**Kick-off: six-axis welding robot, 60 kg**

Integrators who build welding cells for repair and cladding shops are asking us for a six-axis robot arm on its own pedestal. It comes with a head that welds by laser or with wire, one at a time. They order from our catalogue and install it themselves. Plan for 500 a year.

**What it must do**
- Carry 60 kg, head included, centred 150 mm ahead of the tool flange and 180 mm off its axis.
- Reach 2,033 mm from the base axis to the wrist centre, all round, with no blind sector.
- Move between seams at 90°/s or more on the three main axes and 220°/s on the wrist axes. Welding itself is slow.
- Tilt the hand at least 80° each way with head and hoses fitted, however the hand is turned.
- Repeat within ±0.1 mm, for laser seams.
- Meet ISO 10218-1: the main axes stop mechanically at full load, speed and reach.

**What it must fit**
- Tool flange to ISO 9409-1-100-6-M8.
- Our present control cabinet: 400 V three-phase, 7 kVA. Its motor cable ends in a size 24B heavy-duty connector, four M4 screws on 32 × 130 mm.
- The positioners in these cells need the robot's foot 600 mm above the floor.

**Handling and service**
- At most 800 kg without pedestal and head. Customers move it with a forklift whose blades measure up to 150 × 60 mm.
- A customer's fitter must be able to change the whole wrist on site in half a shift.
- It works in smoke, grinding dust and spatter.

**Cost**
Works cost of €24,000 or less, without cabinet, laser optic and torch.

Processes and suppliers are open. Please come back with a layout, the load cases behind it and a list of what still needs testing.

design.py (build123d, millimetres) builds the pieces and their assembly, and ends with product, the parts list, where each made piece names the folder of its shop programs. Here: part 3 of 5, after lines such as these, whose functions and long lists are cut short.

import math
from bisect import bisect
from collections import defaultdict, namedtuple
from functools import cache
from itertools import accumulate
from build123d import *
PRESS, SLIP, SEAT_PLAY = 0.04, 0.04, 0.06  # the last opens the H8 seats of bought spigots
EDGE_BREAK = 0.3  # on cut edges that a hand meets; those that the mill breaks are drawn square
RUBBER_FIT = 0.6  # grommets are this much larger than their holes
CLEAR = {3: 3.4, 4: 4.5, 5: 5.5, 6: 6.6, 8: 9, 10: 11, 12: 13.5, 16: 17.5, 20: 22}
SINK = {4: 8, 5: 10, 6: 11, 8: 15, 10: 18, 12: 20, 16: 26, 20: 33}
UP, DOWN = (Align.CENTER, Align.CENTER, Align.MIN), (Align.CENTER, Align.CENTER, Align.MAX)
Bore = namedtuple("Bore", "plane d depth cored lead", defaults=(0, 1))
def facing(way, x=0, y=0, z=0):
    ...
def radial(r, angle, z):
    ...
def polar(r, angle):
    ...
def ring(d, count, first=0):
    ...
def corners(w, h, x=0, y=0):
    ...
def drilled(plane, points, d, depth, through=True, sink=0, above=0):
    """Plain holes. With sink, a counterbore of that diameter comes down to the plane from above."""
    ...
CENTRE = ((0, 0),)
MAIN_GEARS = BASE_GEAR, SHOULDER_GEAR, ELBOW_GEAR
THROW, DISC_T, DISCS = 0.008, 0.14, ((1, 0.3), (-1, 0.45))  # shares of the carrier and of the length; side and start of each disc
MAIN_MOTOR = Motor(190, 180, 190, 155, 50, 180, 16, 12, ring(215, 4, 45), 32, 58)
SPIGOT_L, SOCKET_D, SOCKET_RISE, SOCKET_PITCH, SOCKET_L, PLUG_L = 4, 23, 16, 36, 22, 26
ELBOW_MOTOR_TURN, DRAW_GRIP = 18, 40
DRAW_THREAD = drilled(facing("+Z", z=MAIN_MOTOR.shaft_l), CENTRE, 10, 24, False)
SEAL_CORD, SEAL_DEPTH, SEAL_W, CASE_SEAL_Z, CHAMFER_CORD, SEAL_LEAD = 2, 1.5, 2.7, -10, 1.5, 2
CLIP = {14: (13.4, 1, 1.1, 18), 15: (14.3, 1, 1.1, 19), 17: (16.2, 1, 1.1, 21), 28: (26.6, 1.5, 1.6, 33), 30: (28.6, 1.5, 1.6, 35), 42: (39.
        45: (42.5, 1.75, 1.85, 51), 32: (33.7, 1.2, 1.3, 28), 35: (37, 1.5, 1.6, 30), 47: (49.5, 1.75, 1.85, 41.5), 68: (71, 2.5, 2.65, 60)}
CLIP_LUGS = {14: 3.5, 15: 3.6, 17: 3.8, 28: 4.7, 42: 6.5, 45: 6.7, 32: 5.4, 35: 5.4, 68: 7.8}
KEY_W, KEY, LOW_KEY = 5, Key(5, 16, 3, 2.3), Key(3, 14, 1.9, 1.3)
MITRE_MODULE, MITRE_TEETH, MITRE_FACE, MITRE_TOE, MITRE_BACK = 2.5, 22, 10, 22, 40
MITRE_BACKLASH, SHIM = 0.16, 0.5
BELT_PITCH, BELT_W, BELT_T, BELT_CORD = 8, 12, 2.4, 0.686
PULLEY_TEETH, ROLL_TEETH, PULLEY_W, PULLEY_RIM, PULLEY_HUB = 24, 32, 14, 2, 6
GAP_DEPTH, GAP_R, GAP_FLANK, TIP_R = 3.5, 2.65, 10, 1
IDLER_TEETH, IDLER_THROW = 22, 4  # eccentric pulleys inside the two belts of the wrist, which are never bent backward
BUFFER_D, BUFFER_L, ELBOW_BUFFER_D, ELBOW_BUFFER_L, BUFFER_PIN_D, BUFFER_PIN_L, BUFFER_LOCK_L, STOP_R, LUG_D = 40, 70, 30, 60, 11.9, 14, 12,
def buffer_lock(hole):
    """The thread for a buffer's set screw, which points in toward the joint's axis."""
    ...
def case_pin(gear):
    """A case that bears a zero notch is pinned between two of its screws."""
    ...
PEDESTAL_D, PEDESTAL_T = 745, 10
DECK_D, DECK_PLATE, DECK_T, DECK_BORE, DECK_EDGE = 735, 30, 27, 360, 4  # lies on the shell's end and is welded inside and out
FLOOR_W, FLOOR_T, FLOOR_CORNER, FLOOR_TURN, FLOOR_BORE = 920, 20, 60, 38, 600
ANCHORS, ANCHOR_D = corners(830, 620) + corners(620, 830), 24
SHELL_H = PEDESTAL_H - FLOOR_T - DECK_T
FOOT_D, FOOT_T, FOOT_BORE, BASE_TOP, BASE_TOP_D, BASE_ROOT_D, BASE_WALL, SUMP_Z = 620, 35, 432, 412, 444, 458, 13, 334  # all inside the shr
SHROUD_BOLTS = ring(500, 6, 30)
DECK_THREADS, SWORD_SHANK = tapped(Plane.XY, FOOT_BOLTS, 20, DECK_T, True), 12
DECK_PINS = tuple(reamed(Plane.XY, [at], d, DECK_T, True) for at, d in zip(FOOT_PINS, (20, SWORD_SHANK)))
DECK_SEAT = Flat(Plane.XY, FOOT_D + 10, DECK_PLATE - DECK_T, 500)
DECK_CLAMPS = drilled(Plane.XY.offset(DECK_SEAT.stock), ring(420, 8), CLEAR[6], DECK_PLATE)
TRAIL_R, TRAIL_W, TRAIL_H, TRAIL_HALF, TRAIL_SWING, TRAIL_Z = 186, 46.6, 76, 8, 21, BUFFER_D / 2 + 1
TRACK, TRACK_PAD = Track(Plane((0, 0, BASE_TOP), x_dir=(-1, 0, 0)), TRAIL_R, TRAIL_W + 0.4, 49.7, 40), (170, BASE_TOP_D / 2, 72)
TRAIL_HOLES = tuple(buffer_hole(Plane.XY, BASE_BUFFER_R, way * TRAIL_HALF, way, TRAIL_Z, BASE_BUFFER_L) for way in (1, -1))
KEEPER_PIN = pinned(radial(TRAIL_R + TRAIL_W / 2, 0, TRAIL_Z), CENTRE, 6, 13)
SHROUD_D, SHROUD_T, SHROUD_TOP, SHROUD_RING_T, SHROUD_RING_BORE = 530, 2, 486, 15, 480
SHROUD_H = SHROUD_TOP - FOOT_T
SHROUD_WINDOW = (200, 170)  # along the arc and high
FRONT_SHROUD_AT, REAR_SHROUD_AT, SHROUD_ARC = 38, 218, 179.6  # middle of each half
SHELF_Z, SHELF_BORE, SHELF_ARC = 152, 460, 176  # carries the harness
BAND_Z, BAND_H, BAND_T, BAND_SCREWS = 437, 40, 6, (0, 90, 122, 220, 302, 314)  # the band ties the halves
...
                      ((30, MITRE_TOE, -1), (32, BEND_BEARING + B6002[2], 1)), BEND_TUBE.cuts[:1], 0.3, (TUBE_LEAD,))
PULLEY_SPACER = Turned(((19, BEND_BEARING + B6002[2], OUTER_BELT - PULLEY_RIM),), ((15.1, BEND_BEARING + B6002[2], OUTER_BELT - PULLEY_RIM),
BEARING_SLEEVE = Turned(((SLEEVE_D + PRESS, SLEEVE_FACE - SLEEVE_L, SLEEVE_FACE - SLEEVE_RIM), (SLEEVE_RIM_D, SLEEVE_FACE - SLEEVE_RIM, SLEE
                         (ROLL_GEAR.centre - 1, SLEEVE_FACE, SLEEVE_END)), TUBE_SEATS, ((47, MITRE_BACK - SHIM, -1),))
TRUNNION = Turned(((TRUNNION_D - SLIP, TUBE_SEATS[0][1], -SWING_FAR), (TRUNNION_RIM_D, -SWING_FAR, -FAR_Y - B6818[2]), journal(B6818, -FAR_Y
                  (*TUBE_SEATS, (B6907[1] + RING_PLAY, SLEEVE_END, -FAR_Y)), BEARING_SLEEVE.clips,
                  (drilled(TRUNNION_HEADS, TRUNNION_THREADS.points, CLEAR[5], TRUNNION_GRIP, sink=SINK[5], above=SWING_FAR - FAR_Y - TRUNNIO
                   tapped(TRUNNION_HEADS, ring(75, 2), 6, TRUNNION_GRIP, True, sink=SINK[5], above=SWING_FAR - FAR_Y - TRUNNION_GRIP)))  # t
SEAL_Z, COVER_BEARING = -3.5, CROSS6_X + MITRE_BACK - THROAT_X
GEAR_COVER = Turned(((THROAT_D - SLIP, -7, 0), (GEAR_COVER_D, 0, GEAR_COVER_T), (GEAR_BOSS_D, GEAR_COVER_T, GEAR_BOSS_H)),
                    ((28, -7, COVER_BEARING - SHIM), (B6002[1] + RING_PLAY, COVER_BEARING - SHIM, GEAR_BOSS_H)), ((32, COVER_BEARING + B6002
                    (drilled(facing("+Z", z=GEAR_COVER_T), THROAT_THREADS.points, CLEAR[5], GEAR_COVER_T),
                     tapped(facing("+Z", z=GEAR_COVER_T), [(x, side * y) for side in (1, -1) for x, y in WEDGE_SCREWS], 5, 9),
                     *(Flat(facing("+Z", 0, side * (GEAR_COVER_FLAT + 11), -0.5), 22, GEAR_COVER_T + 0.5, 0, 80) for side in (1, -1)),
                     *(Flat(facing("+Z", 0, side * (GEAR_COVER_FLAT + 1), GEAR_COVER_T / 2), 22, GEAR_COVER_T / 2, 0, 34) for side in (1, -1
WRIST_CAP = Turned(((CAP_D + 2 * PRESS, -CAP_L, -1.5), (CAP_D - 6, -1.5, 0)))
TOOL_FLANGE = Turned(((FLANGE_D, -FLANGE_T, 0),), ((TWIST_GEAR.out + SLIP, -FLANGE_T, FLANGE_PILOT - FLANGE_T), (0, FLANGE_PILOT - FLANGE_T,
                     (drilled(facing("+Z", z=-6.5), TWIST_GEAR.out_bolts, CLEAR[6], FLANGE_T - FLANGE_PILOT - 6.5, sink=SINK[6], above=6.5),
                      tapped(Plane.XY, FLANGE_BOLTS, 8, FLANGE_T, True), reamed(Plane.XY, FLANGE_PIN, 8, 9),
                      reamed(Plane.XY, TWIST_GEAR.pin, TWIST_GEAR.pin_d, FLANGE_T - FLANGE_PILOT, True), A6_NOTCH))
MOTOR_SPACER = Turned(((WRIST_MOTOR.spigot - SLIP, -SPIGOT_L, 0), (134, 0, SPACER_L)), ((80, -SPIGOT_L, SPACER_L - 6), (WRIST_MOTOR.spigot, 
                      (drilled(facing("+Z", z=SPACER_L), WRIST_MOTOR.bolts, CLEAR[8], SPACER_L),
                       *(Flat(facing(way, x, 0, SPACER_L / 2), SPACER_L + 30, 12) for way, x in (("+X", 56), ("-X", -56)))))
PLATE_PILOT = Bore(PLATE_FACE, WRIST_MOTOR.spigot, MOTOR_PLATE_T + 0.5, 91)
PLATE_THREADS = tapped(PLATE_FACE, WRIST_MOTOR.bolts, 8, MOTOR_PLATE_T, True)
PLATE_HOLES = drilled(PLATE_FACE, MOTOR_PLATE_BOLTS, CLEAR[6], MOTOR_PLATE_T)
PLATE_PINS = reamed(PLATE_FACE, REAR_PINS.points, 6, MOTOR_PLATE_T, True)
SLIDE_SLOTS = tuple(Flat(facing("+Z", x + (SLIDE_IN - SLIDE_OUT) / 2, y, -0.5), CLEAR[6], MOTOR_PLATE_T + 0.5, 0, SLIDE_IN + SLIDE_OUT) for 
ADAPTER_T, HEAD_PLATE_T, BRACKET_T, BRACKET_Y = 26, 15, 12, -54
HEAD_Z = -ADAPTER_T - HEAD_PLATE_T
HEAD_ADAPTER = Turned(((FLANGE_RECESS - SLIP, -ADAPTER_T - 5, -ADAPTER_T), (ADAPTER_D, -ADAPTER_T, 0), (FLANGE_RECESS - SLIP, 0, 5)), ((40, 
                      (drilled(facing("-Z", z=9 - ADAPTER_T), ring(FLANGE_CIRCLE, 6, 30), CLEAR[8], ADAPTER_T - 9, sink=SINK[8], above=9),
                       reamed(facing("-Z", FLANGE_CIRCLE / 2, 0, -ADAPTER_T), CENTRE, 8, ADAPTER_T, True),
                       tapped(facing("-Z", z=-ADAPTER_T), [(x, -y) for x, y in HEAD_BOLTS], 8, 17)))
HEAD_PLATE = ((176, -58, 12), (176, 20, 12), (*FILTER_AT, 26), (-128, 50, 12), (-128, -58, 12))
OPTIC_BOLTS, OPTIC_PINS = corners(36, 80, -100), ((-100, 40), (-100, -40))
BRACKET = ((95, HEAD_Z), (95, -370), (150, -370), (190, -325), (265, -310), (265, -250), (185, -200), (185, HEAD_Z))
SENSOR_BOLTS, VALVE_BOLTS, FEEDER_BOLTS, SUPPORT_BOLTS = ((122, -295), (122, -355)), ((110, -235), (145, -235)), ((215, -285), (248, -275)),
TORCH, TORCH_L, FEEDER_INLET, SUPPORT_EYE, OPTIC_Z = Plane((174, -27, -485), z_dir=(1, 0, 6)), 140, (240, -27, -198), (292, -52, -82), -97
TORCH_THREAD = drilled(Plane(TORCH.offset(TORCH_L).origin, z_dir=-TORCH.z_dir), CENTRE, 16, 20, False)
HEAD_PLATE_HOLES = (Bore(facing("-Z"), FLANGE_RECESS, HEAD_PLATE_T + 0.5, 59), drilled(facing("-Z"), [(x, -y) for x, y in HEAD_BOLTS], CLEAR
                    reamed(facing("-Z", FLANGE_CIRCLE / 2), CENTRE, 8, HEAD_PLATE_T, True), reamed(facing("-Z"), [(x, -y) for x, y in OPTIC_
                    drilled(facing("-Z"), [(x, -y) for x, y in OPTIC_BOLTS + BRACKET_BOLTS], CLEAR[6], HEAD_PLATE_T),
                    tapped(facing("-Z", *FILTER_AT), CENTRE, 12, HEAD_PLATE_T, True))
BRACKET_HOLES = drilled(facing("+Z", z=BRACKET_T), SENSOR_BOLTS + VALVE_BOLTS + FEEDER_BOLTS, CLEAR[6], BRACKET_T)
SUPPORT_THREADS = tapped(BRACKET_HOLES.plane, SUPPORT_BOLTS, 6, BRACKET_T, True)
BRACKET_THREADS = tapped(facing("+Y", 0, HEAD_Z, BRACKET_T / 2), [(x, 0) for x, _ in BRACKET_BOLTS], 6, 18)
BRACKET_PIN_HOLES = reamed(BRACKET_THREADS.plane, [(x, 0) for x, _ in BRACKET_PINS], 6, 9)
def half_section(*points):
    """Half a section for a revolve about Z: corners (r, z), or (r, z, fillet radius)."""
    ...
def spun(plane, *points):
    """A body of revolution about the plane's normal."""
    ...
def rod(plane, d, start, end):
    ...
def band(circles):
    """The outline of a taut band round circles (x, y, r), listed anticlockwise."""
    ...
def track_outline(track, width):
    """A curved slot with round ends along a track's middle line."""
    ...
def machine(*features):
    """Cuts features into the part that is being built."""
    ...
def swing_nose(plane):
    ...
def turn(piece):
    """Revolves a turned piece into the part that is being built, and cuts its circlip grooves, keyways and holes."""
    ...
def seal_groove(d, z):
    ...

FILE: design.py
@cache
def make_bend_tube():
    with BuildPart() as part:
        turn(BEND_TUBE)
    return part.part


@cache
def make_twist_shaft():
    with BuildPart() as part:
        turn(TWIST_SHAFT)
    return part.part


@cache
def make_cross_shaft():
    with BuildPart() as part:
        turn(CROSS_SHAFT)
    return part.part


@cache
def make_bend_cross_shaft():
    with BuildPart() as part:
        turn(BEND_CROSS_SHAFT)
    return part.part


@cache
def make_bend_shaft():
    with BuildPart() as part:
        turn(BEND_SHAFT)
    return part.part


@cache
def make_hollow_shaft():
    with BuildPart() as part:
        turn(HOLLOW_SHAFT)
        cut_teeth(PULLEY_TEETH, INNER_BELT)
    return part.part


@cache
def make_trunnion():
    with BuildPart() as part:
        turn(TRUNNION)
        add(seal_groove(TRUNNION_D, TRUNNION_SEAL_Z), mode=Mode.SUBTRACT)
    return part.part


@cache
def make_bearing_sleeve():
    with BuildPart() as part:
        turn(BEARING_SLEEVE)
        add(seal_groove(SLEEVE_D + PRESS, SLEEVE_SEAL_Z), mode=Mode.SUBTRACT)
    return part.part


@cache
def make_pulley_spacer():
    with BuildPart() as part:
        turn(PULLEY_SPACER)
    return part.part


@cache
def make_wrist_cap():
    with BuildPart() as part:
        turn(WRIST_CAP)
    return part.part


@cache
def make_seal_plate():
    with BuildPart() as part:
        turn(SEAL_PLATE)
    return part.part


@cache
def make_stop_peg():
    with BuildPart() as part:
        turn(STOP_PEG)
    return part.part


@cache
def make_tool_flange():
    with BuildPart() as part:
        turn(TOOL_FLANGE)
    return part.part


@cache
def make_head_adapter():
    with BuildPart() as part:
        turn(HEAD_ADAPTER)
    return part.part


@cache
def make_gear_cover():
    with BuildPart() as part:
        turn(GEAR_COVER)
        add(seal_groove(THROAT_D, SEAL_Z), mode=Mode.SUBTRACT)
    return part.part


def hub_keyway(bore, start, end, key):
    return Solid.make_box(round(bore) / 2 + key.hub, KEY_W, end - start, Plane((0, -KEY_W / 2, start)))


def tooth_gap(teeth, inset=0):
    """One side of a gap that opens to +X: where its round bottom, its flank and its tip radius end. With inset, the path of a cutter of that radius."""
    tip, along, across = tip_d(teeth) / 2, Vector(polar(1, GAP_FLANK)), Vector(polar(1, GAP_FLANK + 90))
    centre = Vector(tip - GAP_DEPTH + GAP_R, 0)
    start = centre + across * (GAP_R + TIP_R)
    corner = start + along * (math.sqrt((tip - TIP_R) ** 2 - start.dot(across) ** 2) - start.dot(along))
    return centre + across * (GAP_R - inset), corner - across * (TIP_R + inset), corner.normalized() * (tip + inset)


def cut_teeth(teeth, z=0):
    """Cuts the gaps of a pulley into the part that is being built."""
    root, flank, crest = tooth_gap(teeth)
    with BuildSketch(mode=Mode.PRIVATE) as gap:
        with BuildLine():
            RadiusArc((tip_d(teeth) / 2 - GAP_DEPTH, 0), root, GAP_R)
            Line(root, flank)
            RadiusArc(flank, crest, -TIP_R)
            Polyline(crest, crest * 1.05, (crest.X * 1.05, 0))
            mirror(about=Plane.XZ)
        make_face()
    cutter = Solid.extrude(gap.face(), (0, 0, PULLEY_W))
    add([Rot(0, 0, 360 * k / teeth) * Pos(0, 0, z) * cutter for k in range(teeth)], mode=Mode.SUBTRACT)


def pulley(blank, teeth, key):
    with BuildPart() as part:
        turn(blank)
        cut_teeth(teeth)
        add(hub_keyway(*blank.inside[0], key), mode=Mode.SUBTRACT)
    return part.part


@cache
def make_motor_pulley():
    return pulley(MOTOR_PULLEY, PULLEY_TEETH, KEY)


@cache
def make_tube_pulley():
    with BuildPart() as part:
        add(pulley(TUBE_PULLEY, PULLEY_TEETH, LOW_KEY))
        with Locations((0, 0, PULLEY_W + CLAMP_NECK_L)):
            Box(SLIT_W, COLLAR_D, SLIT_L, align=DOWN, mode=Mode.SUBTRACT)
    return part.part


@cache
def make_wrist_pulley():
    return pulley(WRIST_PULLEY, PULLEY_TEETH, KEY)


@cache
def make_roll_pulley():
    return pulley(ROLL_PULLEY, ROLL_TEETH, LOW_KEY)


# ================================================================ plate, sheet and tube
@cache
def make_floor_plate():
    with BuildPart() as part:
        with BuildSketch() as plate:
            Rectangle(FLOOR_W, FLOOR_W)
            chamfer(plate.vertices(), FLOOR_CORNER)
            Circle(FLOOR_BORE / 2, mode=Mode.SUBTRACT)
            with Locations(*ANCHORS):
                Circle(ANCHOR_D / 2, mode=Mode.SUBTRACT)
        extrude(amount=FLOOR_T)
        chamfer(part.edges().group_by(Axis.Z)[-1].sort_by(SortBy.LENGTH)[:-1], EDGE_BREAK)
    return part.part


@cache
def make_pedestal_shell():
    with BuildPart() as part:
        with BuildSketch():
            Circle(PEDESTAL_D / 2)
            Circle(PEDESTAL_D / 2 - PEDESTAL_T, mode=Mode.SUBTRACT)
        extrude(amount=SHELL_H)
        chamfer(part.faces().sort_by(Axis.Z)[-1].outer_wire().edges(), EDGE_BREAK)
    return part.part


@cache
def make_pedestal_deck():
    with BuildPart() as part:
        with BuildSketch(Plane.XY.offset(-DECK_T)):
            Circle(DECK_D / 2)
            Circle(DECK_BORE / 2, mode=Mode.SUBTRACT)
        extrude(amount=DECK_PLATE)
        chamfer(part.faces().sort_by(Axis.Z)[-1].outer_wire().edges(), DECK_EDGE)
        machine(DECK_CLAMPS, DECK_SEAT, DECK_THREADS, *DECK_PINS)
    return part.part


@cache
def make_trailing_block():
    with BuildPart() as part:
        extrude(Face(track_outline(TRACK, TRAIL_W)), TRAIL_H, dir=(0, 0, 1))
        for hole in TRAIL_HOLES:
            split(bisect_by=hole.plane, keep=Keep.BOTTOM)
        fillet(part.edges().filter_by(Axis.Z), 2)
        machine(*TRAIL_HOLES, *map(buffer_lock, TRAIL_HOLES), KEEPER_PIN)
    return part.part


def shroud_holes(middle):
    """The holes of the half that has its middle at this angle: degrees from there, and height."""
    holes = [((angle - middle + 180) % 360 - 180, z - FOOT_T) for angle, z in SHROUD_HOLES]
    return [(angle, z) for angle, z in holes if abs(angle) < 90]


def shroud_half(middle):
    r = SHROUD_D / 2
    wall = half_section((r - SHROUD_T, 0), (r, 0), (r, SHROUD_H), (r - SHROUD_T, SHROUD_H))
    revolve(Rot(0, 0, middle - SHROUD_ARC / 2) * wall, Axis.Z, SHROUD_ARC)
    machine(*[drilled(radial(r, middle + angle, z), CENTRE, CLEAR[6], SHROUD_T) for angle, z in shroud_holes(middle)])


@cache
def make_front_shroud():
    with BuildPart() as part:
        shroud_half(FRONT_SHROUD_AT)
    return part.part


@cache
def make_rear_shroud():
    r, (window_w, window_h) = SHROUD_D / 2, SHROUD_WINDOW
    low, half = BOX_Z - FOOT_T - window_h / 2, math.degrees(window_w / (SHROUD_D - SHROUD_T))
    with BuildPart() as part:
        shroud_half(REAR_SHROUD_AT)
        window = half_section((r - 5, low), (r + 5, low), (r + 5, low + window_h), (r - 5, low + window_h))
        revolve(Rot(0, 0, 180 - half) * window, Axis.Z, 2 * half, mode=Mode.SUBTRACT)
    return part.part


@cache
def make_harness_shelf():
    inner, outer = SHELF_BORE / 2, SHROUD_D / 2 - SHROUD_T - 0.1
    with BuildPart() as part:
        strip = half_section((inner, 0), (outer, 0), (outer, SHROUD_T), (inner, SHROUD_T))
        revolve(Rot(0, 0, -SHELF_ARC / 2) * strip, Axis.Z, SHELF_ARC)
    return part.part


@cache
def make_harness_grip():
    """Fills the column's slot and holds both trunks, which go in through its slits."""
    with BuildPart() as part:
        with BuildSketch():
            with Locations((0, -SLOT_L / 2)):
                SlotCenterToCenter(SLOT_L, SLOT_W + RUBBER_FIT, rotation=90)
            for d, y in BASE_TRUNKS:
                with Locations((0, y)):
                    Circle(d / 2, mode=Mode.SUBTRACT)
                    Rectangle(SLOT_W, 1, align=(Align.MIN, Align.CENTER), mode=Mode.SUBTRACT)
        extrude(amount=GRIP_T)
    return part.part


@cache
def make_shroud_ring():
    with BuildPart() as part:
        with BuildSketch():
            Circle(SHROUD_D / 2 - SHROUD_T)
            Circle(SHROUD_RING_BORE / 2, mode=Mode.SUBTRACT)
            with Locations(*SHROUD_BOLTS):
                Circle(CLEAR[8] / 2, mode=Mode.SUBTRACT)
        extrude(amount=SHROUD_RING_T)
        machine(*RING_THREADS)
    return part.part


@cache
def make_guide_band():
    r = SHROUD_D / 2 - SHROUD_T
    with BuildPart() as part:
        strip = half_section((r - BAND_T, -BAND_H / 2), (r, -BAND_H / 2), (r, BAND_H / 2), (r - BAND_T, BAND_H / 2))
        revolve(Rot(0, 0, -BAND_ARC / 2) * strip, Axis.Z, BAND_ARC)
        machine(*BAND_THREADS)
    return part.part


@cache
def make_connector_housing():
    with BuildPart() as part:
        with BuildSketch(Plane.XY.offset(DUCT_LOW)):
            for inset, mode in ((0, Mode.ADD), (DUCT_T, Mode.SUBTRACT)):
                with Locations((DUCT_BACK + inset, 0)):
                    RectangleRounded(300, DUCT_W - 2 * inset, DUCT_BEND + DUCT_T - inset, align=(Align.MIN, Align.CENTER), mode=mode)
        extrude(amount=DUCT_HIGH - DUCT_LOW)
        chamfer([edge for end in part.faces().filter_by(Axis.Z) for edge in end.outer_wire().edges()], EDGE_BREAK)
        split(bisect_by=Plane.YZ.offset(DUCT_FRONT), keep=Keep.BOTTOM)
        with BuildSketch(facing("-Y", BOX_X, 0, BOX_Z)):
            Circle(BOX_PORT / 2)
            with Locations(*BOX_SCREWS):
                Circle(CLINCH_D / 2)
        extrude(amount=DUCT_W, both=True, mode=Mode.SUBTRACT)
    return part.part


@cache
def make_housing_lid():
    with BuildPart() as part:
        with BuildSketch() as lid:
            with Locations((DUCT_BACK + DUCT_T, 0)):
                Rectangle(DUCT_FRONT - DUCT_BACK - DUCT_T - 3, DUCT_W - 2 * DUCT_T - 0.2, align=(Align.MIN, Align.CENTER))
            fillet(lid.vertices().group_by(Axis.X)[0], DUCT_BEND + 0.5)
            Circle(SHROUD_D / 2 + 0.2, mode=Mode.SUBTRACT)
        extrude(amount=DUCT_T)
    return part.part


@cache
def make_box_lid():
    with BuildPart() as part:
        with BuildSketch():
            RectangleRounded(BOX_W, BOX_H, BOX_CORNER)
            with Locations(*BOX_LID_THREADS.points):
                Circle(CLEAR[4] / 2, mode=Mode.SUBTRACT)
        extrude(amount=LID_T)
    return part.part


@cache
def make_connector_plate():
    with BuildPart() as part:
        with BuildSketch():
            RectangleRounded(BOX_W, BOX_H, BOX_CORNER)
            RectangleRounded(*CONNECTOR_WINDOW, 2, mode=Mode.SUBTRACT)
        extrude(amount=CONNECTOR_PLATE_T)
        machine(CONNECTOR_THREADS, CONNECTOR_PLATE_HOLES)
    return part.part


@cache
def make_box_gasket():
    with BuildPart() as part:
        with BuildSketch():
            RectangleRounded(BOX_W, BOX_H, BOX_CORNER)
            RectangleRounded(BOX_W - 12, BOX_H - 12, 26, mode=Mode.SUBTRACT)
            with Locations(*BOX_LID_THREADS.points):
                Circle(GASKET_STOP_D / 2, mode=Mode.SUBTRACT)
        extrude(amount=GASKET_T)
    return part.part


@cache
def make_belt_gasket():
    with BuildPart() as part:
        with BuildSketch():
            add(Face(band(BELT_CASE)))
            offset(amount=-COVER_WALL, mode=Mode.SUBTRACT)
            with Locations(*COVER_BOLTS, *COVER_PINS):
                Circle(COVER_BOSS_R)
                Circle(CLEAR[6] / 2, mode=Mode.SUBTRACT)
        extrude(amount=BELT_GASKET_T)
    return part.part


@cache
def make_resolver_board():
    with BuildPart() as part:
        with BuildSketch():
            Rectangle(BOARD_W, BOARD_H)
            Circle(BOARD_EYE / 2, mode=Mode.SUBTRACT)
            with Locations(*BOARD_HOLES):
                Circle(1.6, mode=Mode.SUBTRACT)
        extrude(amount=BOARD_T)
    return part.part


def bent_angle(width, lying, standing, t, holes):
    """Sheet that lies on z = 0 along +y from its outer corner at y = 0, and stands up along +z."""
    with BuildPart() as part:
        with BuildSketch(Plane.YZ) as section:
            Polygon((0, 0), (lying, 0), (lying, t), (t, t), (t, standing), (0, standing), align=None)
            fillet(section.vertices().sort_by_distance((t, t, 0))[0], t)
            fillet(section.vertices().sort_by_distance((0, 0, 0))[0], 2 * t)
        extrude(amount=width / 2, both=True)
        machine(drilled(facing("+Z", z=t), holes, CLEAR[6], t))
    return part.part


@cache
def make_slot_cover():
    return bent_angle(*SLOT_COVER, SLOT_COVER_HOLES)


@cache
def make_switch_vane():
    return bent_angle(*VANE, VANE_HOLES)


def pocket_plate(pad, bolts):
    with BuildPart() as part:
        with BuildSketch():
            RectangleRounded(pad[0] + 6, pad[1], 8)
            with Locations(*bolts):
                Circle(CLEAR[10] / 2, mode=Mode.SUBTRACT)
        extrude(amount=POCKET_PLATE_T)
    return part.part


@cache
def make_pocket_plate():
    return pocket_plate(POCKET_PADS[0], POCKET_BOLTS[0])


@cache
def make_tall_pocket_plate():
    return pocket_plate(POCKET_PADS[1], POCKET_BOLTS[1])


def strut(run, width, thickness):
    """A flat bar along X with two parallel mitres, which lie run apart."""
    length, skew = run / math.cos(math.radians(STRUT_SLOPE)), width / 2 * math.tan(math.radians(STRUT_SLOPE))
    with BuildPart() as part:
        with BuildSketch():
            Polygon((-skew, -width / 2), (length - skew, -width / 2), (length + skew, width / 2), (skew, width / 2), align=None)
        extrude(amount=thickness / 2, both=True)
    return part.part


@cache
def make_pocket_strut():
    return strut(STRUT_RUN, STRUT_H, STRUT_W)


@cache
def make_long_pocket_strut():
    return strut(LONG_STRUT_RUN, STRUT_W, STRUT_H)


@cache
def make_fork_pocket():
    with BuildPart() as part:
        with BuildSketch(Plane.YZ):
            RectangleRounded(POCKET_W, POCKET_H, 1.5 * POCKET_WALL)
            RectangleRounded(POCKET_W - 2 * POCKET_WALL, POCKET_H - 2 * POCKET_WALL, POCKET_WALL, mode=Mode.SUBTRACT)
        extrude(amount=POCKET_L / 2, both=True)
    return part.part


@cache
def make_shoulder_cover():
    with BuildPart() as part:
        with BuildSketch():
            Circle(LOWER_HUB.opening / 2 + COVER_LAP)
            Circle(HARNESS_PORT / 2, mode=Mode.SUBTRACT)
            with Locations(*LOWER_CUTS.threads.points):
                Circle(CLEAR[5] / 2, mode=Mode.SUBTRACT)
        extrude(amount=COVER_T)
    return part.part


@cache
def make_elbow_cover():
    with BuildPart() as part:
        with BuildSketch():
            Circle(UPPER_HUB.opening / 2 + COVER_LAP)
            Circle(HARNESS_PORT / 2, mode=Mode.SUBTRACT)
            with Locations(*UPPER_CUTS.threads.points):
                Circle(CLEAR[5] / 2, mode=Mode.SUBTRACT)
        extrude(amount=COVER_T)
    return part.part


@cache
def make_motor_plate():
    with BuildPart() as part:
        with BuildSketch():
            RectangleRounded(*MOTOR_PLATE, 2)
        extrude(amount=MOTOR_PLATE_T)
        machine(PLATE_PILOT, PLATE_THREADS, PLATE_HOLES, PLATE_PINS)
    return part.part


@cache
def make_motor_slide():
    with BuildPart() as part:
        with BuildSketch() as plate:
            Rectangle(SLIDE_W, MOTOR_PLATE[1])
            fillet(plate.vertices().group_by(Axis.X)[-1], SLIDE_CORNER)
            fillet(plate.vertices().group_by(Axis.X)[0], 2)
        extrude(amount=MOTOR_PLATE_T)
        machine(PLATE_PILOT, PLATE_THREADS, *SLIDE_SLOTS)
    return part.part


@cache
def make_motor_spacer():
    with BuildPart() as part:
        turn(MOTOR_SPACER)
    return part.part


@cache
def make_cheek_disc():
    with BuildPart() as part:
        with BuildSketch():
            Circle(CHEEK_DISC_D / 2)
            Circle(CHEEK_DISC_EYE / 2, mode=Mode.SUBTRACT)
        extrude(amount=CHEEK_DISC_T)
        machine(CHEEK_DISC_HOLES)
    return part.part


@cache
def make_head_plate():
    with BuildPart() as part:
        with BuildSketch():
            add(Face(band(HEAD_PLATE)))
        extrude(amount=HEAD_PLATE_T)
        machine(*HEAD_PLATE_HOLES)
    return part.part


@cache
def make_torch_bracket():
    with BuildPart() as part:
        with BuildSketch() as plate:
            Polygon(*BRACKET, align=None)
            fillet(plate.vertices().filter_by_position(Axis.Y, -400, HEAD_Z - 1), 8)
        extrude(amount=BRACKET_T)
        machine(BRACKET_HOLES, SUPPORT_THREADS, BRACKET_THREADS, BRACKET_PIN_HOLES)
    return part.part


# ================================================================ bought parts
SCREW_HEADS = {"ISO4762": {4: (7, 4, 3), 5: (8.5, 5, 4), 6: (10, 6, 5), 8: (13, 8, 6), 10: (16, 10, 8), 12: (18, 12, 10), 16: (24, 16, 14), 20: (30, 20, 17)},
               "ISO7380": {3: (5.7, 1.65, 2), 4: (7.6, 2.2, 2.5), 5: (9.5, 2.75, 3), 6: (10.5, 3.3, 4), 8: (14, 4.4, 5)}}

def hex_socket(across, top, depth):
    return Solid.extrude(Face(Wire.make_polygon([(x, y, top) for x, y in ring(across / math.cos(math.pi / 6), 6)])), (0, 0, -depth))


@cache
def make_screw(standard, m, length):
    d, h, key = SCREW_HEADS[standard][m]
    crown = [(d / 2, 0.9 * h), (d / 2 - 0.1 * h, h)] if standard == "ISO4762" else [(d / 2, 0.2 * h), (0.38 * d, 0.7 * h), (0.25 * d, h)]
    with BuildPart() as part:
        revolve(half_section((0, -length), (m / 2 - 0.5, -length), (m / 2, 0.5 - length), (m / 2, 0), (d / 2, 0), *crown, (0, h)), Axis.Z)
        add(hex_socket(key, h, 0.55 * h), mode=Mode.SUBTRACT)
    return part.part


@cache
def make_round(*outline):
    """A plain round part: dowel, buffer, grommet, nut or seal."""
    with BuildPart() as part:
        revolve(half_section(*outline), Axis.Z)
    return part.part


def make_dowel(d, length):
    return make_round((0, 0), (0.4 * d, 0), (d / 2, 0.1 * d), (d / 2, length - 0.1 * d), (0.4 * d, length), (0, length))


def relieve_head(d, length, shank):
    """Four flats leave two lands, on the X axis, of the head of the pin that is being built."""
    diamond = Wire.make_polygon(((0.7 * d, 0), (0, 0.4 * d), (-0.7 * d, 0), (0, -0.4 * d)))
    extrude(Pos(0, 0, shank) * Face(Wire.make_circle(d), [diamond]), length, dir=(0, 0, 1), mode=Mode.SUBTRACT)


@cache
def make_diamond_pin(d, length, shank):
    tight, r, lead = (d + PRESS) / 2, (d - SEAT_PLAY) / 2, 0.1 * d
    with BuildPart() as part:
        revolve(half_section((0, 0), (tight - lead, 0), (tight, lead), (tight, shank), (r, shank), (r, length - lead), (r - lead, length), (0, length)), Axis.Z)
        relieve_head(d, length, shank)
    return part.part


def make_sword_pin(d, length, shank):
    """A pin whose head bears only along X."""
    r = (SWORD_SHANK + PRESS) / 2
    with BuildPart() as part:
        revolve(half_section((0, 0), (r - 1, 0), (r, 2), (r, shank), (d / 2, shank), (d / 2, length - 3), (d / 2 - 1.5, length), (0, length)), Axis.Z)
        relieve_head(d, length, shank)
    return part.part


def make_sleeve(bore, d, length, start=0):
    return make_round((bore / 2, start), (d / 2, start), (d / 2, start + length), (bore / 2, start + length))


def make_hex_fitting(across, height, *outline):
    """A turned fitting with a hexagon that stands on z = 0."""
    with BuildPart() as part:
        revolve(half_section(*outline), Axis.Z)
        add(hex_socket(across, height, height))
    return part.part


def make_buffer(d, length, nose):
    pin = BUFFER_PIN_D / 2
    return make_round((0, -BUFFER_PIN_L), (pin - 1, -BUFFER_PIN_L), (pin, 1 - BUFFER_PIN_L), (pin, 0), (d / 2, 0), (d / 2, length, nose), (0, length))


def make_wrist_buffer():
    """Stands on the gear cover, about whose axis it is drawn."""
    outer, inward = GEAR_BOSS_D / 2 + WEDGE[1], (Align.CENTER, Align.MAX, Align.MIN)
    with BuildPart() as part:
        with BuildSketch(), Locations((0, outer)):
            RectangleRounded(*WEDGE_PLATE[:2], 6, align=inward[:2])
        extrude(amount=WEDGE_PLATE[2])
        with Locations((0, outer)):
            Box(*WEDGE, align=inward)
        Cylinder(GEAR_BOSS_D / 2 + 0.1, WEDGE[2], align=UP, mode=Mode.SUBTRACT)
        add(swing_nose(Plane(Pos(0, 0, -THROAT_X - GEAR_COVER_T) * Rot(-WEDGE_AT, 0, 0))), mode=Mode.SUBTRACT)
        machine(drilled(facing("+Z", z=WEDGE_PLATE[2]), WEDGE_SCREWS, CLEAR[5], WEDGE_PLATE[2]))
    return part.part


def make_drain_spout():
    tip = SPOUT_L + SPOUT_CAP_THREAD.depth
    with BuildPart() as part:
        add(make_hex_fitting(19, 5, (0, -10), (7, -10), (7, DRAIN_SPOUT.origin.Z), (0, DRAIN_SPOUT.origin.Z)))
        add(spun(DRAIN_SPOUT, (0, -8), (10, -8, 7), (10, SPOUT_L), (7, SPOUT_L), (7, tip), (0, tip)))
        add([rod(Plane.XY, SPOUT_BORE - 1, -10, DRAIN_SPOUT.origin.Z), rod(DRAIN_SPOUT, SPOUT_BORE, -4, tip)], mode=Mode.SUBTRACT)
    return part.part


def make_spout_cap():
    with BuildPart() as part:
        add(make_hex_fitting(19, 10, (0, 0), (8, 0), (8, 15, 3), (0, 15)))
        machine(SPOUT_CAP_THREAD)
    return part.part


def make_lead_boot():
    with BuildPart() as part:
        with BuildSketch():
            Circle(BOOT_D / 2)
            Circle(BOOT_BORE / 2, mode=Mode.SUBTRACT)
        revolve(axis=Axis((BOOT_R, 0, 0), (0, 1, 0)), revolution_arc=BOOT_BEND)
        add([make_sleeve(BOOT_BORE, ARM_PORT[2] + RUBBER_FIT, 20, -20), BOOT_END * make_sleeve(BOOT_BORE, BOOT_D, 10)])
    return part.part


def make_motor_connector():
    with BuildPart() as part:
        for outline, height in ((CONNECTOR_FLANGE, 4), (CONNECTOR_BODY, CONNECTOR_H), ((34, 104), -CONNECTOR_BACK)):
            with BuildSketch():
                RectangleRounded(*outline, 4)
            extrude(amount=height)
        with Locations(*corners(CONNECTOR_BODY[0] + 3, 70)), Locations((0, 0, 10)):  # locking levers
            Box(3, 16, CONNECTOR_H + 4, align=UP)
        machine(drilled(facing("+Z", z=4), CONNECTOR_THREADS.points, CLEAR[4], 4))
    return part.part


def make_connector_hood():
    with BuildPart() as part:
        with BuildSketch(Plane.XY.offset(CONNECTOR_H)):
            RectangleRounded(*CONNECTOR_BODY, 4)
        extrude(amount=HOOD_H)
        fillet(part.edges().group_by(Axis.Z)[-1], 3)
        add(rod(HOOD_GLAND, 34, -36, 0))
    return part.part


@cache
def make_headless_screw(d, length):
    with BuildPart() as part:
        Cylinder(d / 2, length, align=DOWN)
        add(hex_socket(d / 2, 0, 0.4 * d), mode=Mode.SUBTRACT)
    return part.part


def make_grommet(hole, bore, wall):
    r = hole / 2
    return make_round((bore / 2, -3), (r + 5, -3), (r + 5, 0), (r, 0), (r, wall), (r + 5, wall), (r + 5, wall + 3), (bore / 2, wall + 3))


@cache
def make_data_grommet():
    with BuildPart() as part:
        add(make_grommet(BOX_PORT, BASE_TRUNKS[0][0], DUCT_T + BOX_WALL))
        with Locations((0, 12)):
            Cylinder(1.5, 30, mode=Mode.SUBTRACT)
    return part.part


def make_shaft_seal(size):
    """The lip points to +Z, toward the lubricant."""
    r, rim, width = size[0] / 2, size[1] / 2 + 0.1, size[2]
    t = width / 5
    return make_round((r + 0.6 * t, 0), (rim, 0), (rim, width), (rim - t, width), (rim - t, t), (r + 1.4 * t, t), (r + t, width - 0.6 * t), (r - 0.3, width - 1.4 * t))


def make_earth_lug():
    with BuildPart() as part:
        with BuildSketch():
            add(Face(band(((12, 0, 3), (0, 0, 6)))))
            Circle(CLEAR[6] / 2, mode=Mode.SUBTRACT)
        extrude(amount=1.5)
        add(rod(facing("+X", z=4), 7, 7, 15))
    return part.part


def make_gauge_cartridge(reach):
    """The gauge's probe pushes the pin down; it is drawn at rest, in one with its body"""
    return make_hex_fitting(11, 4, (0, -reach), (1.5, 2.5 - reach), (1.5, -7), (4, -7), (4, 0), (5, 0), (5, 8, 1.5), (0, 8))


@cache
def make_o_ring(bore, cord):
    with BuildPart() as part:
        Torus((bore + cord) / 2, cord / 2)
    return part.part


@cache
def make_bearing_ring(size, outer):
    """One ring of a ball bearing; the row of balls is drawn with the outer one"""
    bore, d, width = size
    land, mid, ball = (d - bore) * 0.16, width / 2, width * 0.3
    inner, rim, race = bore / 2 + land, d / 2 - land * 0.8, bore / 2 + land * 0.6
    with BuildPart() as part:
        if outer:
            row = [(rim, ball), (inner + 0.02, ball), (race + 0.02, ball / 2)]
            revolve(half_section((d / 2, 0), (d / 2, width), (rim, width), *((r, mid + way * z) for way in (1, -1) for r, z in row[::way]), (rim, 0)), Axis.Z)
        else:
            groove = [(inner, ball), (race, ball / 2)]
            revolve(half_section((bore / 2, 0), (bore / 2, width), (inner, width), *((r, mid + way * z) for way in (1, -1) for r, z in groove[::way]), (inner, 0)), Axis.Z)
        seat = part.faces().filter_by(GeomType.CYLINDER).sort_by(SortBy.AREA)[-1]
        chamfer(seat.edges().filter_by(GeomType.CIRCLE), 0.3)
    return part.part


@cache
def make_circlip(seat):
    groove, thickness, _, free = CLIP[seat]
    with BuildPart() as part:
        revolve(half_section((groove / 2, 0), (free / 2, 0), (free / 2, thickness), (groove / 2, thickness)), Axis.Z, 330 if seat in CLIP_LUGS else 340)
        if seat in CLIP_LUGS:
            tip = groove / 2 + math.copysign(CLIP_LUGS[seat], free - seat)
            for start in (0, 305):
                revolve(Rot(0, 0, start) * half_section((groove / 2, 0), (tip, 0), (tip, thickness), (groove / 2, thickness)), Axis.Z, 25)
    return part.part


@cache
def make_key(key):
    with BuildPart() as part:
        with BuildSketch(Plane.YZ):
            SlotOverall(key.length, KEY_W, rotation=90)
        extrude(amount=key.height)
    return part.part


@cache
def make_mitre_gear(bore, hub, key):
    """Straight teeth that shrink toward the apex at the origin."""
    r, lean = MITRE_MODULE * MITRE_TEETH / 2, math.sqrt(0.5)
    cone, pressure = r / lean, math.radians(20)
    toe, root, tip = 1 - MITRE_FACE / cone, -1.25 * MITRE_MODULE, 0.95 * MITRE_MODULE

    def flank(height, side):
        angle = math.acos(min(cone * math.cos(pressure) / (cone + height), 1))
        half = (math.pi * MITRE_MODULE - MITRE_BACKLASH) / 4 / cone + math.tan(pressure) - pressure - math.tan(angle) + angle
        radius = r + height * lean
        return Vector(*polar(radius, side * math.degrees(half * (cone + height) / radius)), r - height * lean)

    heights = (root - 0.5, -0.8 * MITRE_MODULE, -0.3 * MITRE_MODULE, 0.3 * MITRE_MODULE, tip)
    heel = [flank(h, side) for side in (1, -1) for h in heights[::side]]
    heel = [p * (2 * r / (p.X + p.Z)) for p in heel]
    tooth = Solid.make_loft([Wire.make_polygon([p * k for p in heel]) for k in (toe + 0.01, 0.99)], ruled=True)
    root_r, root_z = r + root * lean, r - root * lean
    with BuildPart() as part:
        revolve(half_section((bore / 2, MITRE_TOE), (root_r * MITRE_TOE / root_z, MITRE_TOE), (root_r, root_z), (root_r - 1, root_z + 1), (hub / 2, root_z + 1),
                             (hub / 2, MITRE_BACK), (bore / 2, MITRE_BACK)), Axis.Z)
        with PolarLocations(0, MITRE_TEETH):
            add(tooth)
        add(hub_keyway(bore, 0, MITRE_BACK, key), mode=Mode.SUBTRACT)
    return part.part


@cache
def make_belt(centres, teeth, idler):
    """The belt's back, from a pulley of so many teeth at the origin to a standard one on +X; its teeth are left off"""
    wheels = [(centres, 0, tip_d(PULLEY_TEETH) / 2), (0, 0, tip_d(teeth) / 2)] + ([(-idler.x, -idler.z, tip_d(IDLER_TEETH) / 2)] if idler else [])
    with BuildPart() as part:
        with BuildSketch():
            for extra, mode in ((BELT_T, Mode.ADD), (0.02, Mode.SUBTRACT)):
                add(Face(band([(x, y, r + extra) for x, y, r in wheels])), mode=mode)
        extrude(amount=BELT_W)
    return part.part


def make_tensioner(idler, belt_y):
    """A toothed pulley on a ball bearing and an eccentric post, drawn as one piece"""
    screw, low = facing("+Z", -IDLER_THROW), belt_y + FAR_Y
    with BuildPart() as part:
        add([rod(Plane.XY, tip_d(IDLER_TEETH), low, low + PULLEY_W), rod(screw, 18, 0, low)])
        cut_teeth(IDLER_TEETH, low)
        machine(drilled(screw.offset(idler.post), CENTRE, CLEAR[8], idler.post, sink=SINK[8], above=PULLEY_W))
        add(Pos(8, 0) * hex_socket(5, low + PULLEY_W, 6), mode=Mode.SUBTRACT)
    return part.part


def reducer_sizes(gear):
    """A function that gives z at a share of the reducer's length, the radius of its main bearings and that of its crank circle."""
    return (lambda share: share * (gear.back + gear.front) - gear.back), (0.3 * gear.out + 0.7 * gear.pilot) / 2, 0.3 * gear.out


def thread_depth(gear):
    return round(min(2.5 * gear.out_m, 0.3 * (gear.back + gear.front)))


@cache
def make_reducer_case(gear):
    z, race, _ = reducer_sizes(gear)
    pilot, flange, nose, pins = (gear.pilot - SLIP) / 2, gear.flange / 2, gear.front - gear.nose, gear.out / 2 + 1
    with BuildPart() as part:
        revolve(half_section((race, z(0)), (pilot - 1, z(0)), (pilot, z(0) + 1), (pilot, 0), (flange - 1, 0), (flange, 1), (flange, gear.thick - 1), (flange - 1, gear.thick),
                             (pilot, gear.thick), (pilot, nose), (race, nose), (race, z(0.6)), (pins, z(0.6)), (pins, z(0.29)), (race, z(0.29))), Axis.Z)
        machine(drilled(facing("+Z", z=gear.thick), gear.bolts, CLEAR[gear.m], gear.thick))
        if gear in MAIN_GEARS:
            add(seal_groove(gear.pilot, CASE_SEAL_Z), mode=Mode.SUBTRACT)
        if gear.notch:
            machine(gear.notch, drilled(facing("-Z"), case_pin(gear), 6, 9, False))
    return part.part


@cache
def make_reducer_carrier(gear):
    z, _, cranks = reducer_sizes(gear)
    face, r, centre = facing("+Z", z=gear.front), gear.out / 2, gear.centre / 2
    with BuildPart() as part:
        revolve(half_section((centre, z(0.6)), (r, z(0.6)), (r, z(1) - 0.5), (r - 0.5, z(1)), (centre, z(1))), Axis.Z)
        with BuildSketch(Plane.XY.offset(z(0.29))):
            with PolarLocations(cranks, 3):
                Circle(0.15 * r)
        extrude(amount=z(0.6) - z(0.29))
        revolve(half_section((centre, z(0.13)), (r, z(0.13)), (r, z(0.29)), (centre, z(0.29))), Axis.Z)
        add([rod(facing("+Z", x, y), 0.2 * r, z(0), z(0.66)) for x, y in ring(2 * cranks, 3, 60)], mode=Mode.SUBTRACT)
        machine(drilled(face, gear.out_bolts, gear.out_m, thread_depth(gear), False), drilled(face, gear.pin, gear.pin_d, gear.pin_d + 2, False))
        for bore in gear.face_seals:
            add(make_sleeve(bore, bore + 2 * SEAL_W, SEAL_DEPTH, gear.front - SEAL_DEPTH), mode=Mode.SUBTRACT)
    return part.part


@cache
def make_reducer_disc(gear):
    """A cycloidal disc; its lobes and the ring pins are left off"""
    z, _, cranks = reducer_sizes(gear)
    with BuildPart() as part:
        with BuildSketch():
            Circle(gear.out * (0.5 - THROW) + 0.8)
            Circle(gear.centre / 2 + gear.out * THROW + 0.3, mode=Mode.SUBTRACT)
            with PolarLocations(cranks, 3):
                Circle(gear.out * (0.08 + THROW), mode=Mode.SUBTRACT)
            with PolarLocations(cranks, 3, 60):
                Circle(gear.out * 0.07, mode=Mode.SUBTRACT)
        extrude(amount=z(DISC_T) - z(0))
    return part.part


@cache
def make_reducer_crank(gear):
    """A crankshaft with its two throws and its planet wheel."""
    z, _, cranks = reducer_sizes(gear)
    with BuildPart() as part:
        add(rod(Plane.XY, 0.1 * gear.out, z(0.02), z(0.66)))
        add(rod(Plane.XY, 2 * cranks - gear.centre - 0.2, z(0.02), z(0.11)))
        add([rod(facing("+Z", side * THROW * gear.out), 0.14 * gear.out, z(start), z(start + DISC_T)) for side, start in DISCS])
    return part.part


def make_reducer_bearing(gear):
    z, race, _ = reducer_sizes(gear)
    r, width = gear.out / 2 + 0.02, z(0.15) - z(0)
    third = (race - r) / 3
    return make_round((r, 0), (r + third, 0), (r + 1.5 * third, 1), (r + 2 * third, 0), (race, 0), (race, width), (r + 2 * third, width), (r + 1.5 * third, width - 1), (r + third, width), (r, width))


def make_reducer_seal(gear):
    z, race, _ = reducer_sizes(gear)
    r = gear.out / 2
    return make_round((r - 0.3, z(0.79)), (r + 1, z(0.78)), (r + 2, z(0.83)), (race - 1.5, z(0.83)), (race - 1.5, z(0.78)), (race, z(0.78)), (race, z(0.86)), (r + 0.8, z(0.86)))


@cache
def make_input_gear(gear, motor_z):
    """The sun pinion of a main reducer, with a keyed hub for the motor whose flange lies at motor_z."""
    z, _, _ = reducer_sizes(gear)
    way, r = math.copysign(1, motor_z), gear.centre / 2 - 0.05
    mouth, floor, end = motor_z - way * 10, motor_z - way * MAIN_MOTOR.shaft_l, z(0.02 if way > 0 else 0.25)
    neck, seat = z(0.25 if way > 0 else 0.02), floor - way * DRAW_GRIP
    with BuildPart() as part:
        revolve(half_section((SINK[10] / 2, end), (r, end), (r, neck), (r - 8, neck + way * 5), (r - 8, floor - way * 12), (r - 1, floor - way * 5), (r - 1, mouth),
                             (MAIN_MOTOR.shaft_d / 2, mouth), (MAIN_MOTOR.shaft_d / 2, floor), (CLEAR[10] / 2, floor), (CLEAR[10] / 2, seat), (SINK[10] / 2, seat)), Axis.Z)
        add(Solid.make_box(MAIN_MOTOR.shaft_d / 2 + 3.3, 10, abs(mouth - floor), Plane((0, -5, min(mouth, floor)))), mode=Mode.SUBTRACT)
    return part.part


@cache
def make_input_sleeve(gear, bore, start, end, key):
    """The sun pinion of a wrist reducer."""
    with BuildPart() as part:
        add(make_sleeve(bore, gear.centre - 0.1, end - start, start))
        add(hub_keyway(bore, start, end, key), mode=Mode.SUBTRACT)
    return part.part


def motor_sizes(motor):
    """Radii of a motor's bore and rotor, and z of the two ends of its stack and of its rear wall."""
    return 0.44 * motor.body, 0.25 * motor.body, -0.2 * motor.length, -0.64 * motor.length, 12 - motor.length


def socket_feet(motor):
    spots = ((0, 56), (0, 20)) if motor == MAIN_MOTOR else ((SOCKET_PITCH / 2, 18), (-SOCKET_PITCH / 2, 18))
    return [Plane((x, motor.body / 2, z - motor.length), x_dir=(0, 0, 1), z_dir=(0, 1, 0)) for x, z in spots]


@cache
def make_motor_housing(motor):
    bore, _, _, _, wall = motor_sizes(motor)
    notch, seat = motor.bolts[0][0] - motor.m, motor.shaft_d
    with BuildPart() as part:
        with BuildSketch():
            Rectangle(motor.square, motor.square)
            Circle(0.66 * motor.square, mode=Mode.INTERSECT)
        extrude(amount=-motor.flange)
        with BuildSketch() as frame:
            Rectangle(motor.body, motor.body)
            with Locations(*corners(2 * notch + 60, 2 * notch + 60)):
                RectangleRounded(60, 60, motor.m, mode=Mode.SUBTRACT)
            chamfer(frame.vertices().filter_by(lambda v: max(abs(v.X), abs(v.Y)) > motor.body / 2 - 0.1), 2)
        extrude(amount=-motor.length)
        Cylinder(motor.spigot / 2, SPIGOT_L, align=UP)
        chamfer(part.edges().group_by(Axis.Z)[-1], 0.5)
        revolve(half_section((0, SPIGOT_L), (seat / 2 + 0.5, SPIGOT_L), (seat / 2 + 0.5, -2), (seat, -2), (seat, -14), (bore, -14), (bore, wall), (seat, wall),
                             (seat, -motor.length), (0, -motor.length)), Axis.Z, mode=Mode.SUBTRACT)
        machine(drilled(Plane.XY, motor.bolts, CLEAR[motor.m], motor.flange))
    return part.part


@cache
def make_motor_cap(motor):
    r, end = motor.cap_d / 2, -motor.length - motor.cap_l
    with BuildPart() as part:
        with BuildSketch(Plane.XY.offset(-motor.length)) as outline:
            RegularPolygon(r, 8, major_radius=False, rotation=22.5)
            fillet(outline.vertices(), r / 3)
        extrude(amount=-motor.cap_l)
        chamfer(part.edges().group_by(Axis.Z)[0], 3)
        add([rod(Plane.XY, 1.6 * r, end + 8, 0), rod(Plane.XY, 0.5 * r, end, end + 4)], mode=Mode.SUBTRACT)
        machine(drilled(facing("-Z", z=end), ring(1.6 * r, 4, 45), 0.12 * r, 3, False))
    return part.part


def make_motor_shaft_cap(motor):
    r, end = motor.cap_d / 8, -motor.length - motor.cap_l
    return make_round((0, end - 1), (r, end - 1, 1.5), (r, end + 4), (0, end + 4))


def make_motor_stator(motor):
    bore, rotor, front, rear, _ = motor_sizes(motor)
    return make_round((rotor + 1, front), (rotor + 4, front), (rotor + 4, front + 11, 4), (bore - 4, front + 11, 4), (bore - 4, front), (bore, front),
                      (bore, rear), (bore - 4, rear), (bore - 4, rear - 11, 4), (rotor + 4, rear - 11, 4), (rotor + 4, rear), (rotor + 1, rear))


def make_motor_brake(motor):
    bore, _, _, _, wall = motor_sizes(motor)
    return make_sleeve(motor.shaft_d + 12, 1.6 * bore, 0.11 * motor.length, wall)


def make_motor_resolver(motor):
    return make_sleeve(motor.shaft_d + 11, 0.8 * motor.cap_d, 14, -motor.length - 20)


@cache
def make_motor_rotor(motor):
    """Shaft with its key, magnet stack, brake armature and resolver rotor."""
    bore, rotor, front, rear, wall = motor_sizes(motor)
    r, armature, end = motor.shaft_d / 2, wall + 0.11 * motor.length + 0.3, -motor.length - 20
    key_w, key_h = (10, 3) if motor == MAIN_MOTOR else (KEY_W, KEY.height - KEY.seat)
    with BuildPart() as part:
        revolve(half_section((0, motor.shaft_l), (r - 0.5, motor.shaft_l), (r, motor.shaft_l - 0.5), (r, -14), (r + 3, -14), (r + 3, front), (rotor, front), (rotor, rear),
                             (r + 3, rear), (r + 3, armature + 5), (0.78 * bore, armature + 5), (0.78 * bore, armature), (r + 3, armature), (r + 3, wall), (r, wall),
                             (r, end + 14), (r + 5, end + 14), (r + 5, end), (0, end)), Axis.Z)
        with BuildSketch(facing("+X", z=(motor.shaft_l + 10) / 2)):
            SlotOverall(motor.shaft_l - 14, key_w, rotation=90)
        extrude(amount=r + key_h)
        if motor == MAIN_MOTOR:
            machine(DRAW_THREAD)
    return part.part


@cache
def make_motor_socket():
    with BuildPart() as part:
        Box(26, 26, 3, align=UP)
        Box(24, 24, SOCKET_RISE + 12, align=UP)
        fillet(part.edges().group_by(Axis.Z)[-1], 6)
        add(rod(facing("+X", z=SOCKET_RISE), SOCKET_D, 0, SOCKET_L))
    return part.part


def make_plug(socket_d, d, length):
    """A round plug whose coupling nut reaches back over its socket's mouth at z = 0."""
    return make_round((0, 0), (socket_d / 2, 0), (socket_d / 2, -8), (d / 2, -8), (d / 2, 8), (d / 2 - 2, 9), (d / 2 - 2, length - 4), (d / 2 - 4, length), (0, length))


def coupling_jaws(first):
    """Three jaws of one hub, which reach to 2 mm from the other."""
    jaw = half_section((10, 2 - COUPLING_GAP / 2), (COUPLING_D / 2, 2 - COUPLING_GAP / 2), (COUPLING_D / 2, COUPLING_GAP / 2), (10, COUPLING_GAP / 2))
    return [Rot(0, 0, first + 120 * k - 15) * Solid.revolve(jaw.face(), 30, Axis.Z) for k in range(3)]


def clamp_thread(head):
    return drilled(head.offset(-head.origin.Y - SLIT_W / 2), CENTRE, 6, 20)


def cut_clamp(head, start, end):
    """Slits the hub that is being built along -X, and drills it for the screw whose head bears on the plane head."""
    add(Solid.make_box(COLLAR_D, SLIT_W, end - start, Plane((-COLLAR_D, -SLIT_W / 2, start))), mode=Mode.SUBTRACT)
    machine(drilled(head, CENTRE, CLEAR[6], head.origin.Y, sink=SINK[6], above=20), clamp_thread(head))


def make_clamp_collar():
    with BuildPart() as part:
        add(make_sleeve(CLAMP_NECK_D, COLLAR_D, COLLAR_W))
        cut_clamp(COLLAR_SCREW, 0, COLLAR_W)
    return part.part


def make_coupling_hub(bore, clamp_screw=None):
    start, end = COUPLING_GAP / 2, COUPLING_GAP / 2 + COUPLING_HUB
    with BuildPart() as part:
        add([make_sleeve(bore, COUPLING_D, COUPLING_HUB, start), *coupling_jaws(30)])
        add(hub_keyway(bore, start, end, KEY), mode=Mode.SUBTRACT)
        if clamp_screw:
            cut_clamp(clamp_screw, start, end)
    return part.part


def make_coupling_spider():
    with BuildPart() as part:
        Cylinder(COUPLING_D / 2 - 0.5, COUPLING_GAP - 4)
        add(coupling_jaws(30) + coupling_jaws(-30), mode=Mode.SUBTRACT)
    return part.part


def node_sockets(node):
    """The mouth and the diameter of each socket."""
    return [(foot.offset(NODE_SOCKET_L), d) for pairs, d in ((node.trunks, TRUNK_SOCKET_D), (node.leads, SOCKET_D)) for pair in pairs.values() for foot in pair]


def make_distributor(node):
    with BuildPart() as part:
        Box(NODE_L, NODE_W, node.height, align=UP)
        fillet(part.edges().group_by(Axis.Z)[-1], 4)
        Box(*NODE_FOOT, align=UP)
        add([rod(mouth, d, -NODE_SOCKET_L, 0) for mouth, d in node_sockets(node)])
        machine(*(Bore(mouth, d - 5, 8, lead=0.5) for mouth, d in node_sockets(node)))
        machine(drilled(facing("+Z", z=NODE_FOOT[2]), NODE_BOLTS, CLEAR[6], NODE_FOOT[2]))
        if node is COLUMN_NODE:
            machine(NODE_EARTH)
    return part.part


@cache
def make_zone_switch():
    with BuildPart() as part:
        Box(36, 56, 22, align=UP)
        fillet(part.edges().filter_by(Axis.Z), 4)
        machine(drilled(facing("+Z", z=12), ((0, 10), (0, -10)), CLEAR[6], 12, sink=SINK[6], above=10))
    return part.part


@cache
def make_hose_holder():
    with BuildPart() as part:
        Box(44, 72, 4, align=UP)
        Box(30, 20, 11, align=UP)
        add(spun(facing("+X", z=HOLDER_Z - ARM_PAD_Z), (19, -18), (23, -18, 2), (23, 18, 2), (19, 18)))
        machine(drilled(facing("+Z", z=4), PAD_THREADS[0].points, CLEAR[6], 4))
    return part.part


@cache
def make_cable_clamp():
    with BuildPart() as part:
        with Locations((0, CLAMP_Y + 16)):
            Box(20, 40, 4, align=(Align.CENTER, Align.MIN, Align.MIN))
        add(spun(facing("+X", 0, CLAMP_Y, CLAMP_Z - ARM_PAD_Z), (15, -10), (18, -10), (18, 10), (15, 10)))
        machine(drilled(facing("+Z", z=4), PAD_THREADS[0].points[1:], CLEAR[6], 4))
    return part.part


def block(x0, x1, y0, y1, z0, z1, edge=3):
    box = Solid.make_box(x1 - x0, y1 - y0, z1 - z0, Plane((x0, y0, z0)))
    return box.chamfer(edge, None, box.edges())


def bracket_side(points):
    return drilled(facing("-Y", y=BRACKET_Y), points, 6, 12, False)


@cache
def make_laser_optic():
    with BuildPart() as part:
        add(block(-138, -8, -52, 56, -155, HEAD_Z))
        add(block(-185, 40, -50, 60, -232, -150, 6))
        add(spun(facing("+X", z=OPTIC_Z), (0, -10), (46, -10), (46, 2), (36, 2), (36, 16), (32, 16), (32, 118), (0, 118)))
        machine(drilled(facing("+Z", z=HEAD_Z), OPTIC_BOLTS, 6, 14, False), drilled(facing("+X", 2, 0, OPTIC_Z), ring(82, 12), 5, 3, False),
                drilled(facing("+Y", -72, 60, -191), corners(190, 50), 9, 4, False))
        machine(drilled(facing("+Z", z=HEAD_Z), OPTIC_PINS, 6, 9, False))
        machine(Bore(facing("-Z", -100, 5, -232), 80, 6))  # the beam leaves through a cover glass
    return part.part


@cache
def make_fibre_coupler():
    with BuildPart() as part:
        add(block(118, 186, -36, 36, OPTIC_Z - 36, OPTIC_Z + 40))
        add([block(x, x + 8, -39, 39, OPTIC_Z - 39, OPTIC_Z + 43, 2) for x in (160, 176)])  # ribs
        add(rod(facing("+X", z=OPTIC_Z), 40, 186, 204))
    return part.part


@cache
def make_seam_sensor():
    with BuildPart() as part:
        add(block(92, 152, BRACKET_Y, -4, -382, -276))
        add(block(146, 150, -50, -8, -416, -378, 1))
        add(rod(facing("+Z", 105, -20), 14, -280, -270))
        add(block(91, 153, BRACKET_Y + 4, -3, -286, -280, 1))  # rim of the lid
        add([rod(facing("+Y", 104, -4, z), 7, 0, 2) for z in (-336, -366)])  # screw heads
        machine(bracket_side(SENSOR_BOLTS))
    return part.part


@cache
def make_gas_valve():
    with BuildPart() as part:
        add(block(96, 160, BRACKET_Y, -30, -266, -205))
        add(block(128, 170, BRACKET_Y, -26, -215, -160))
        machine(bracket_side(VALVE_BOLTS))
    return part.part


@cache
def make_wire_feeder():
    with BuildPart() as part:
        add(Pos(246, 0, -282) * Rot(0, 20, 0) * block(-48, 48, BRACKET_Y, 0, -42, 42, 5))
        add(block(186, 212, BRACKET_Y, -8, -338, -232))
        add([rod(facing("+Z", *FEEDER_INLET), 44, -52, 0), rod(TORCH, 34, TORCH_L, TORCH_L + 30)])
        add(spun(facing("+Y", 262, 0, -294), (0, 0), (20, 0), (20, 3), (7, 3), (7, 9, 2), (0, 9)))  # cover and knob of the drive roll
        machine(bracket_side(FEEDER_BOLTS), TORCH_THREAD)
    return part.part


@cache
def make_torch():
    with BuildPart() as part:
        add(spun(TORCH, (0, 0), (1, 0), (1, 14), (6, 14), (11, 40), (15, 44), (15, 104), (11, 106), (11, 120), (19, 122), (19, TORCH_L), (8, TORCH_L), (8, TORCH_L + 16), (0, TORCH_L + 16)))
    return part.part


@cache
def make_hose_support():
    back = BRACKET_Y - BRACKET_T
    with BuildPart() as part:
        add(block(125, 330, back - 8, back, -97, -67, 2))
        add(spun(facing("+Z", *SUPPORT_EYE), (9, -16), (18, -16), (18, 16), (9, 16)))
        machine(drilled(facing("-Y", y=back - 8), SUPPORT_BOLTS, CLEAR[6], 8))
    return part.part


# ================================================================ the list of pieces
ORANGE, BLACK, PALE, EARTH_GREEN = "#e87a2e paint", "#2b292d paint", "#d4d3d1 paint", "#8fb52a plastic"
IRON, ALLOY, STEEL, SHEET = "ductile iron", "aluminium A356", "mild steel S235", "steel DC01"
SHAFTING, HARD_SHAFTING, CARBON_STEEL, TOUGH_STEEL = "alloy steel 42CrMo4", "hardened shaft steel", "steel C45", "structural steel S355"
BAR_ALLOY, SHEET_ALLOY = "aluminium 6061-T6", "aluminium 5052-H32"
MADE = {"Floor plate": (STEEL, PALE), "Pedestal shell": (STEEL, PALE), "Pedestal deck": (STEEL, PALE),
        "Base frame": (IRON, ORANGE), "Trailing block": (CARBON_STEEL, "blackened steel"), "Stop peg": (SHAFTING, "blackened steel"),
        "Front shroud": (SHEET, BLACK), "Rear shroud": (SHEET, BLACK), "Harness shelf": (SHEET, BLACK), "Shroud ring": (STEEL, "zinc steel"), "Guide band": (STEEL, "zinc steel"),
        "Connector housing": (SHEET, BLACK), "Housing lid": (SHEET, BLACK), "Junction box": (ALLOY, BLACK), "Box lid": (SHEET_ALLOY, BLACK),
        "Connector plate": (BAR_ALLOY, BLACK), "Box gasket": ("foam", "black rubber"), "Harness grip": ("rubber NBR", "black rubber"), "Resolver board": ("FR4", "green plastic"),
        "Rotating column": (IRON, ORANGE), "Slot cover": (SHEET, BLACK), "Switch vane": (STEEL, ORANGE),
        **{name: (TOUGH_STEEL, BLACK) for name in ("Pocket plate", "Tall pocket plate", "Pocket strut", "Long pocket strut", "Fork pocket")},
        "Link arm": (IRON, ORANGE), "Shoulder cover": (SHEET_ALLOY, ORANGE), "Elbow cover": (SHEET_ALLOY, ORANGE),
        "Arm housing": (ALLOY, ORANGE), "Motor plate": (STEEL, ORANGE), "Motor slide": (STEEL, ORANGE), "Motor spacer": (BAR_ALLOY, ORANGE),
        "Seal plate": (BAR_ALLOY, "aluminium"), "Cheek disc": (CARBON_STEEL, ORANGE),
        "Roll tube": (SHAFTING, "steel"), "Bend tube": (CARBON_STEEL, "steel"), "Twist shaft": (HARD_SHAFTING, "steel"),
        **{f"{name} pulley": (CARBON_STEEL, "blackened steel") for name in ("Motor", "Tube", "Roll", "Wrist")},
        "Wrist body": (ALLOY, ORANGE), "Belt cover": (ALLOY, ORANGE), "Belt gasket": ("card", "dark grey rubber"), "Gear cover": (BAR_ALLOY, ORANGE), "Wrist cap": (BAR_ALLOY, ORANGE),
        "Bearing sleeve": (CARBON_STEEL, "steel"), "Cross shaft": (SHAFTING, "steel"), "Bend cross shaft": (SHAFTING, "steel"), "Pulley spacer": (BAR_ALLOY, "aluminium"),
        "Bend shaft": (HARD_SHAFTING, "steel"), "Hollow shaft": (SHAFTING, "steel"), "Trunnion": (CARBON_STEEL, "steel"),
        "Swing housing": (ALLOY, ORANGE), "Tool flange": (SHAFTING, "blackened steel"),
        "Head adapter": (BAR_ALLOY, BLACK), "Head plate": (BAR_ALLOY, "white paint"), "Torch bracket": (BAR_ALLOY, "aluminium")}
PIECES = {name: {"folder": name.lower().replace(" ", "_"), "material": material, "finish": finish} for name, (material, finish) in MADE.items()}
BOUGHT = {}


def buy(name, shape, sold_as, finish="steel", **more):
    BOUGHT[name], PIECES[name] = shape, {"bought": sold_as, "finish": finish, **more}
    return name
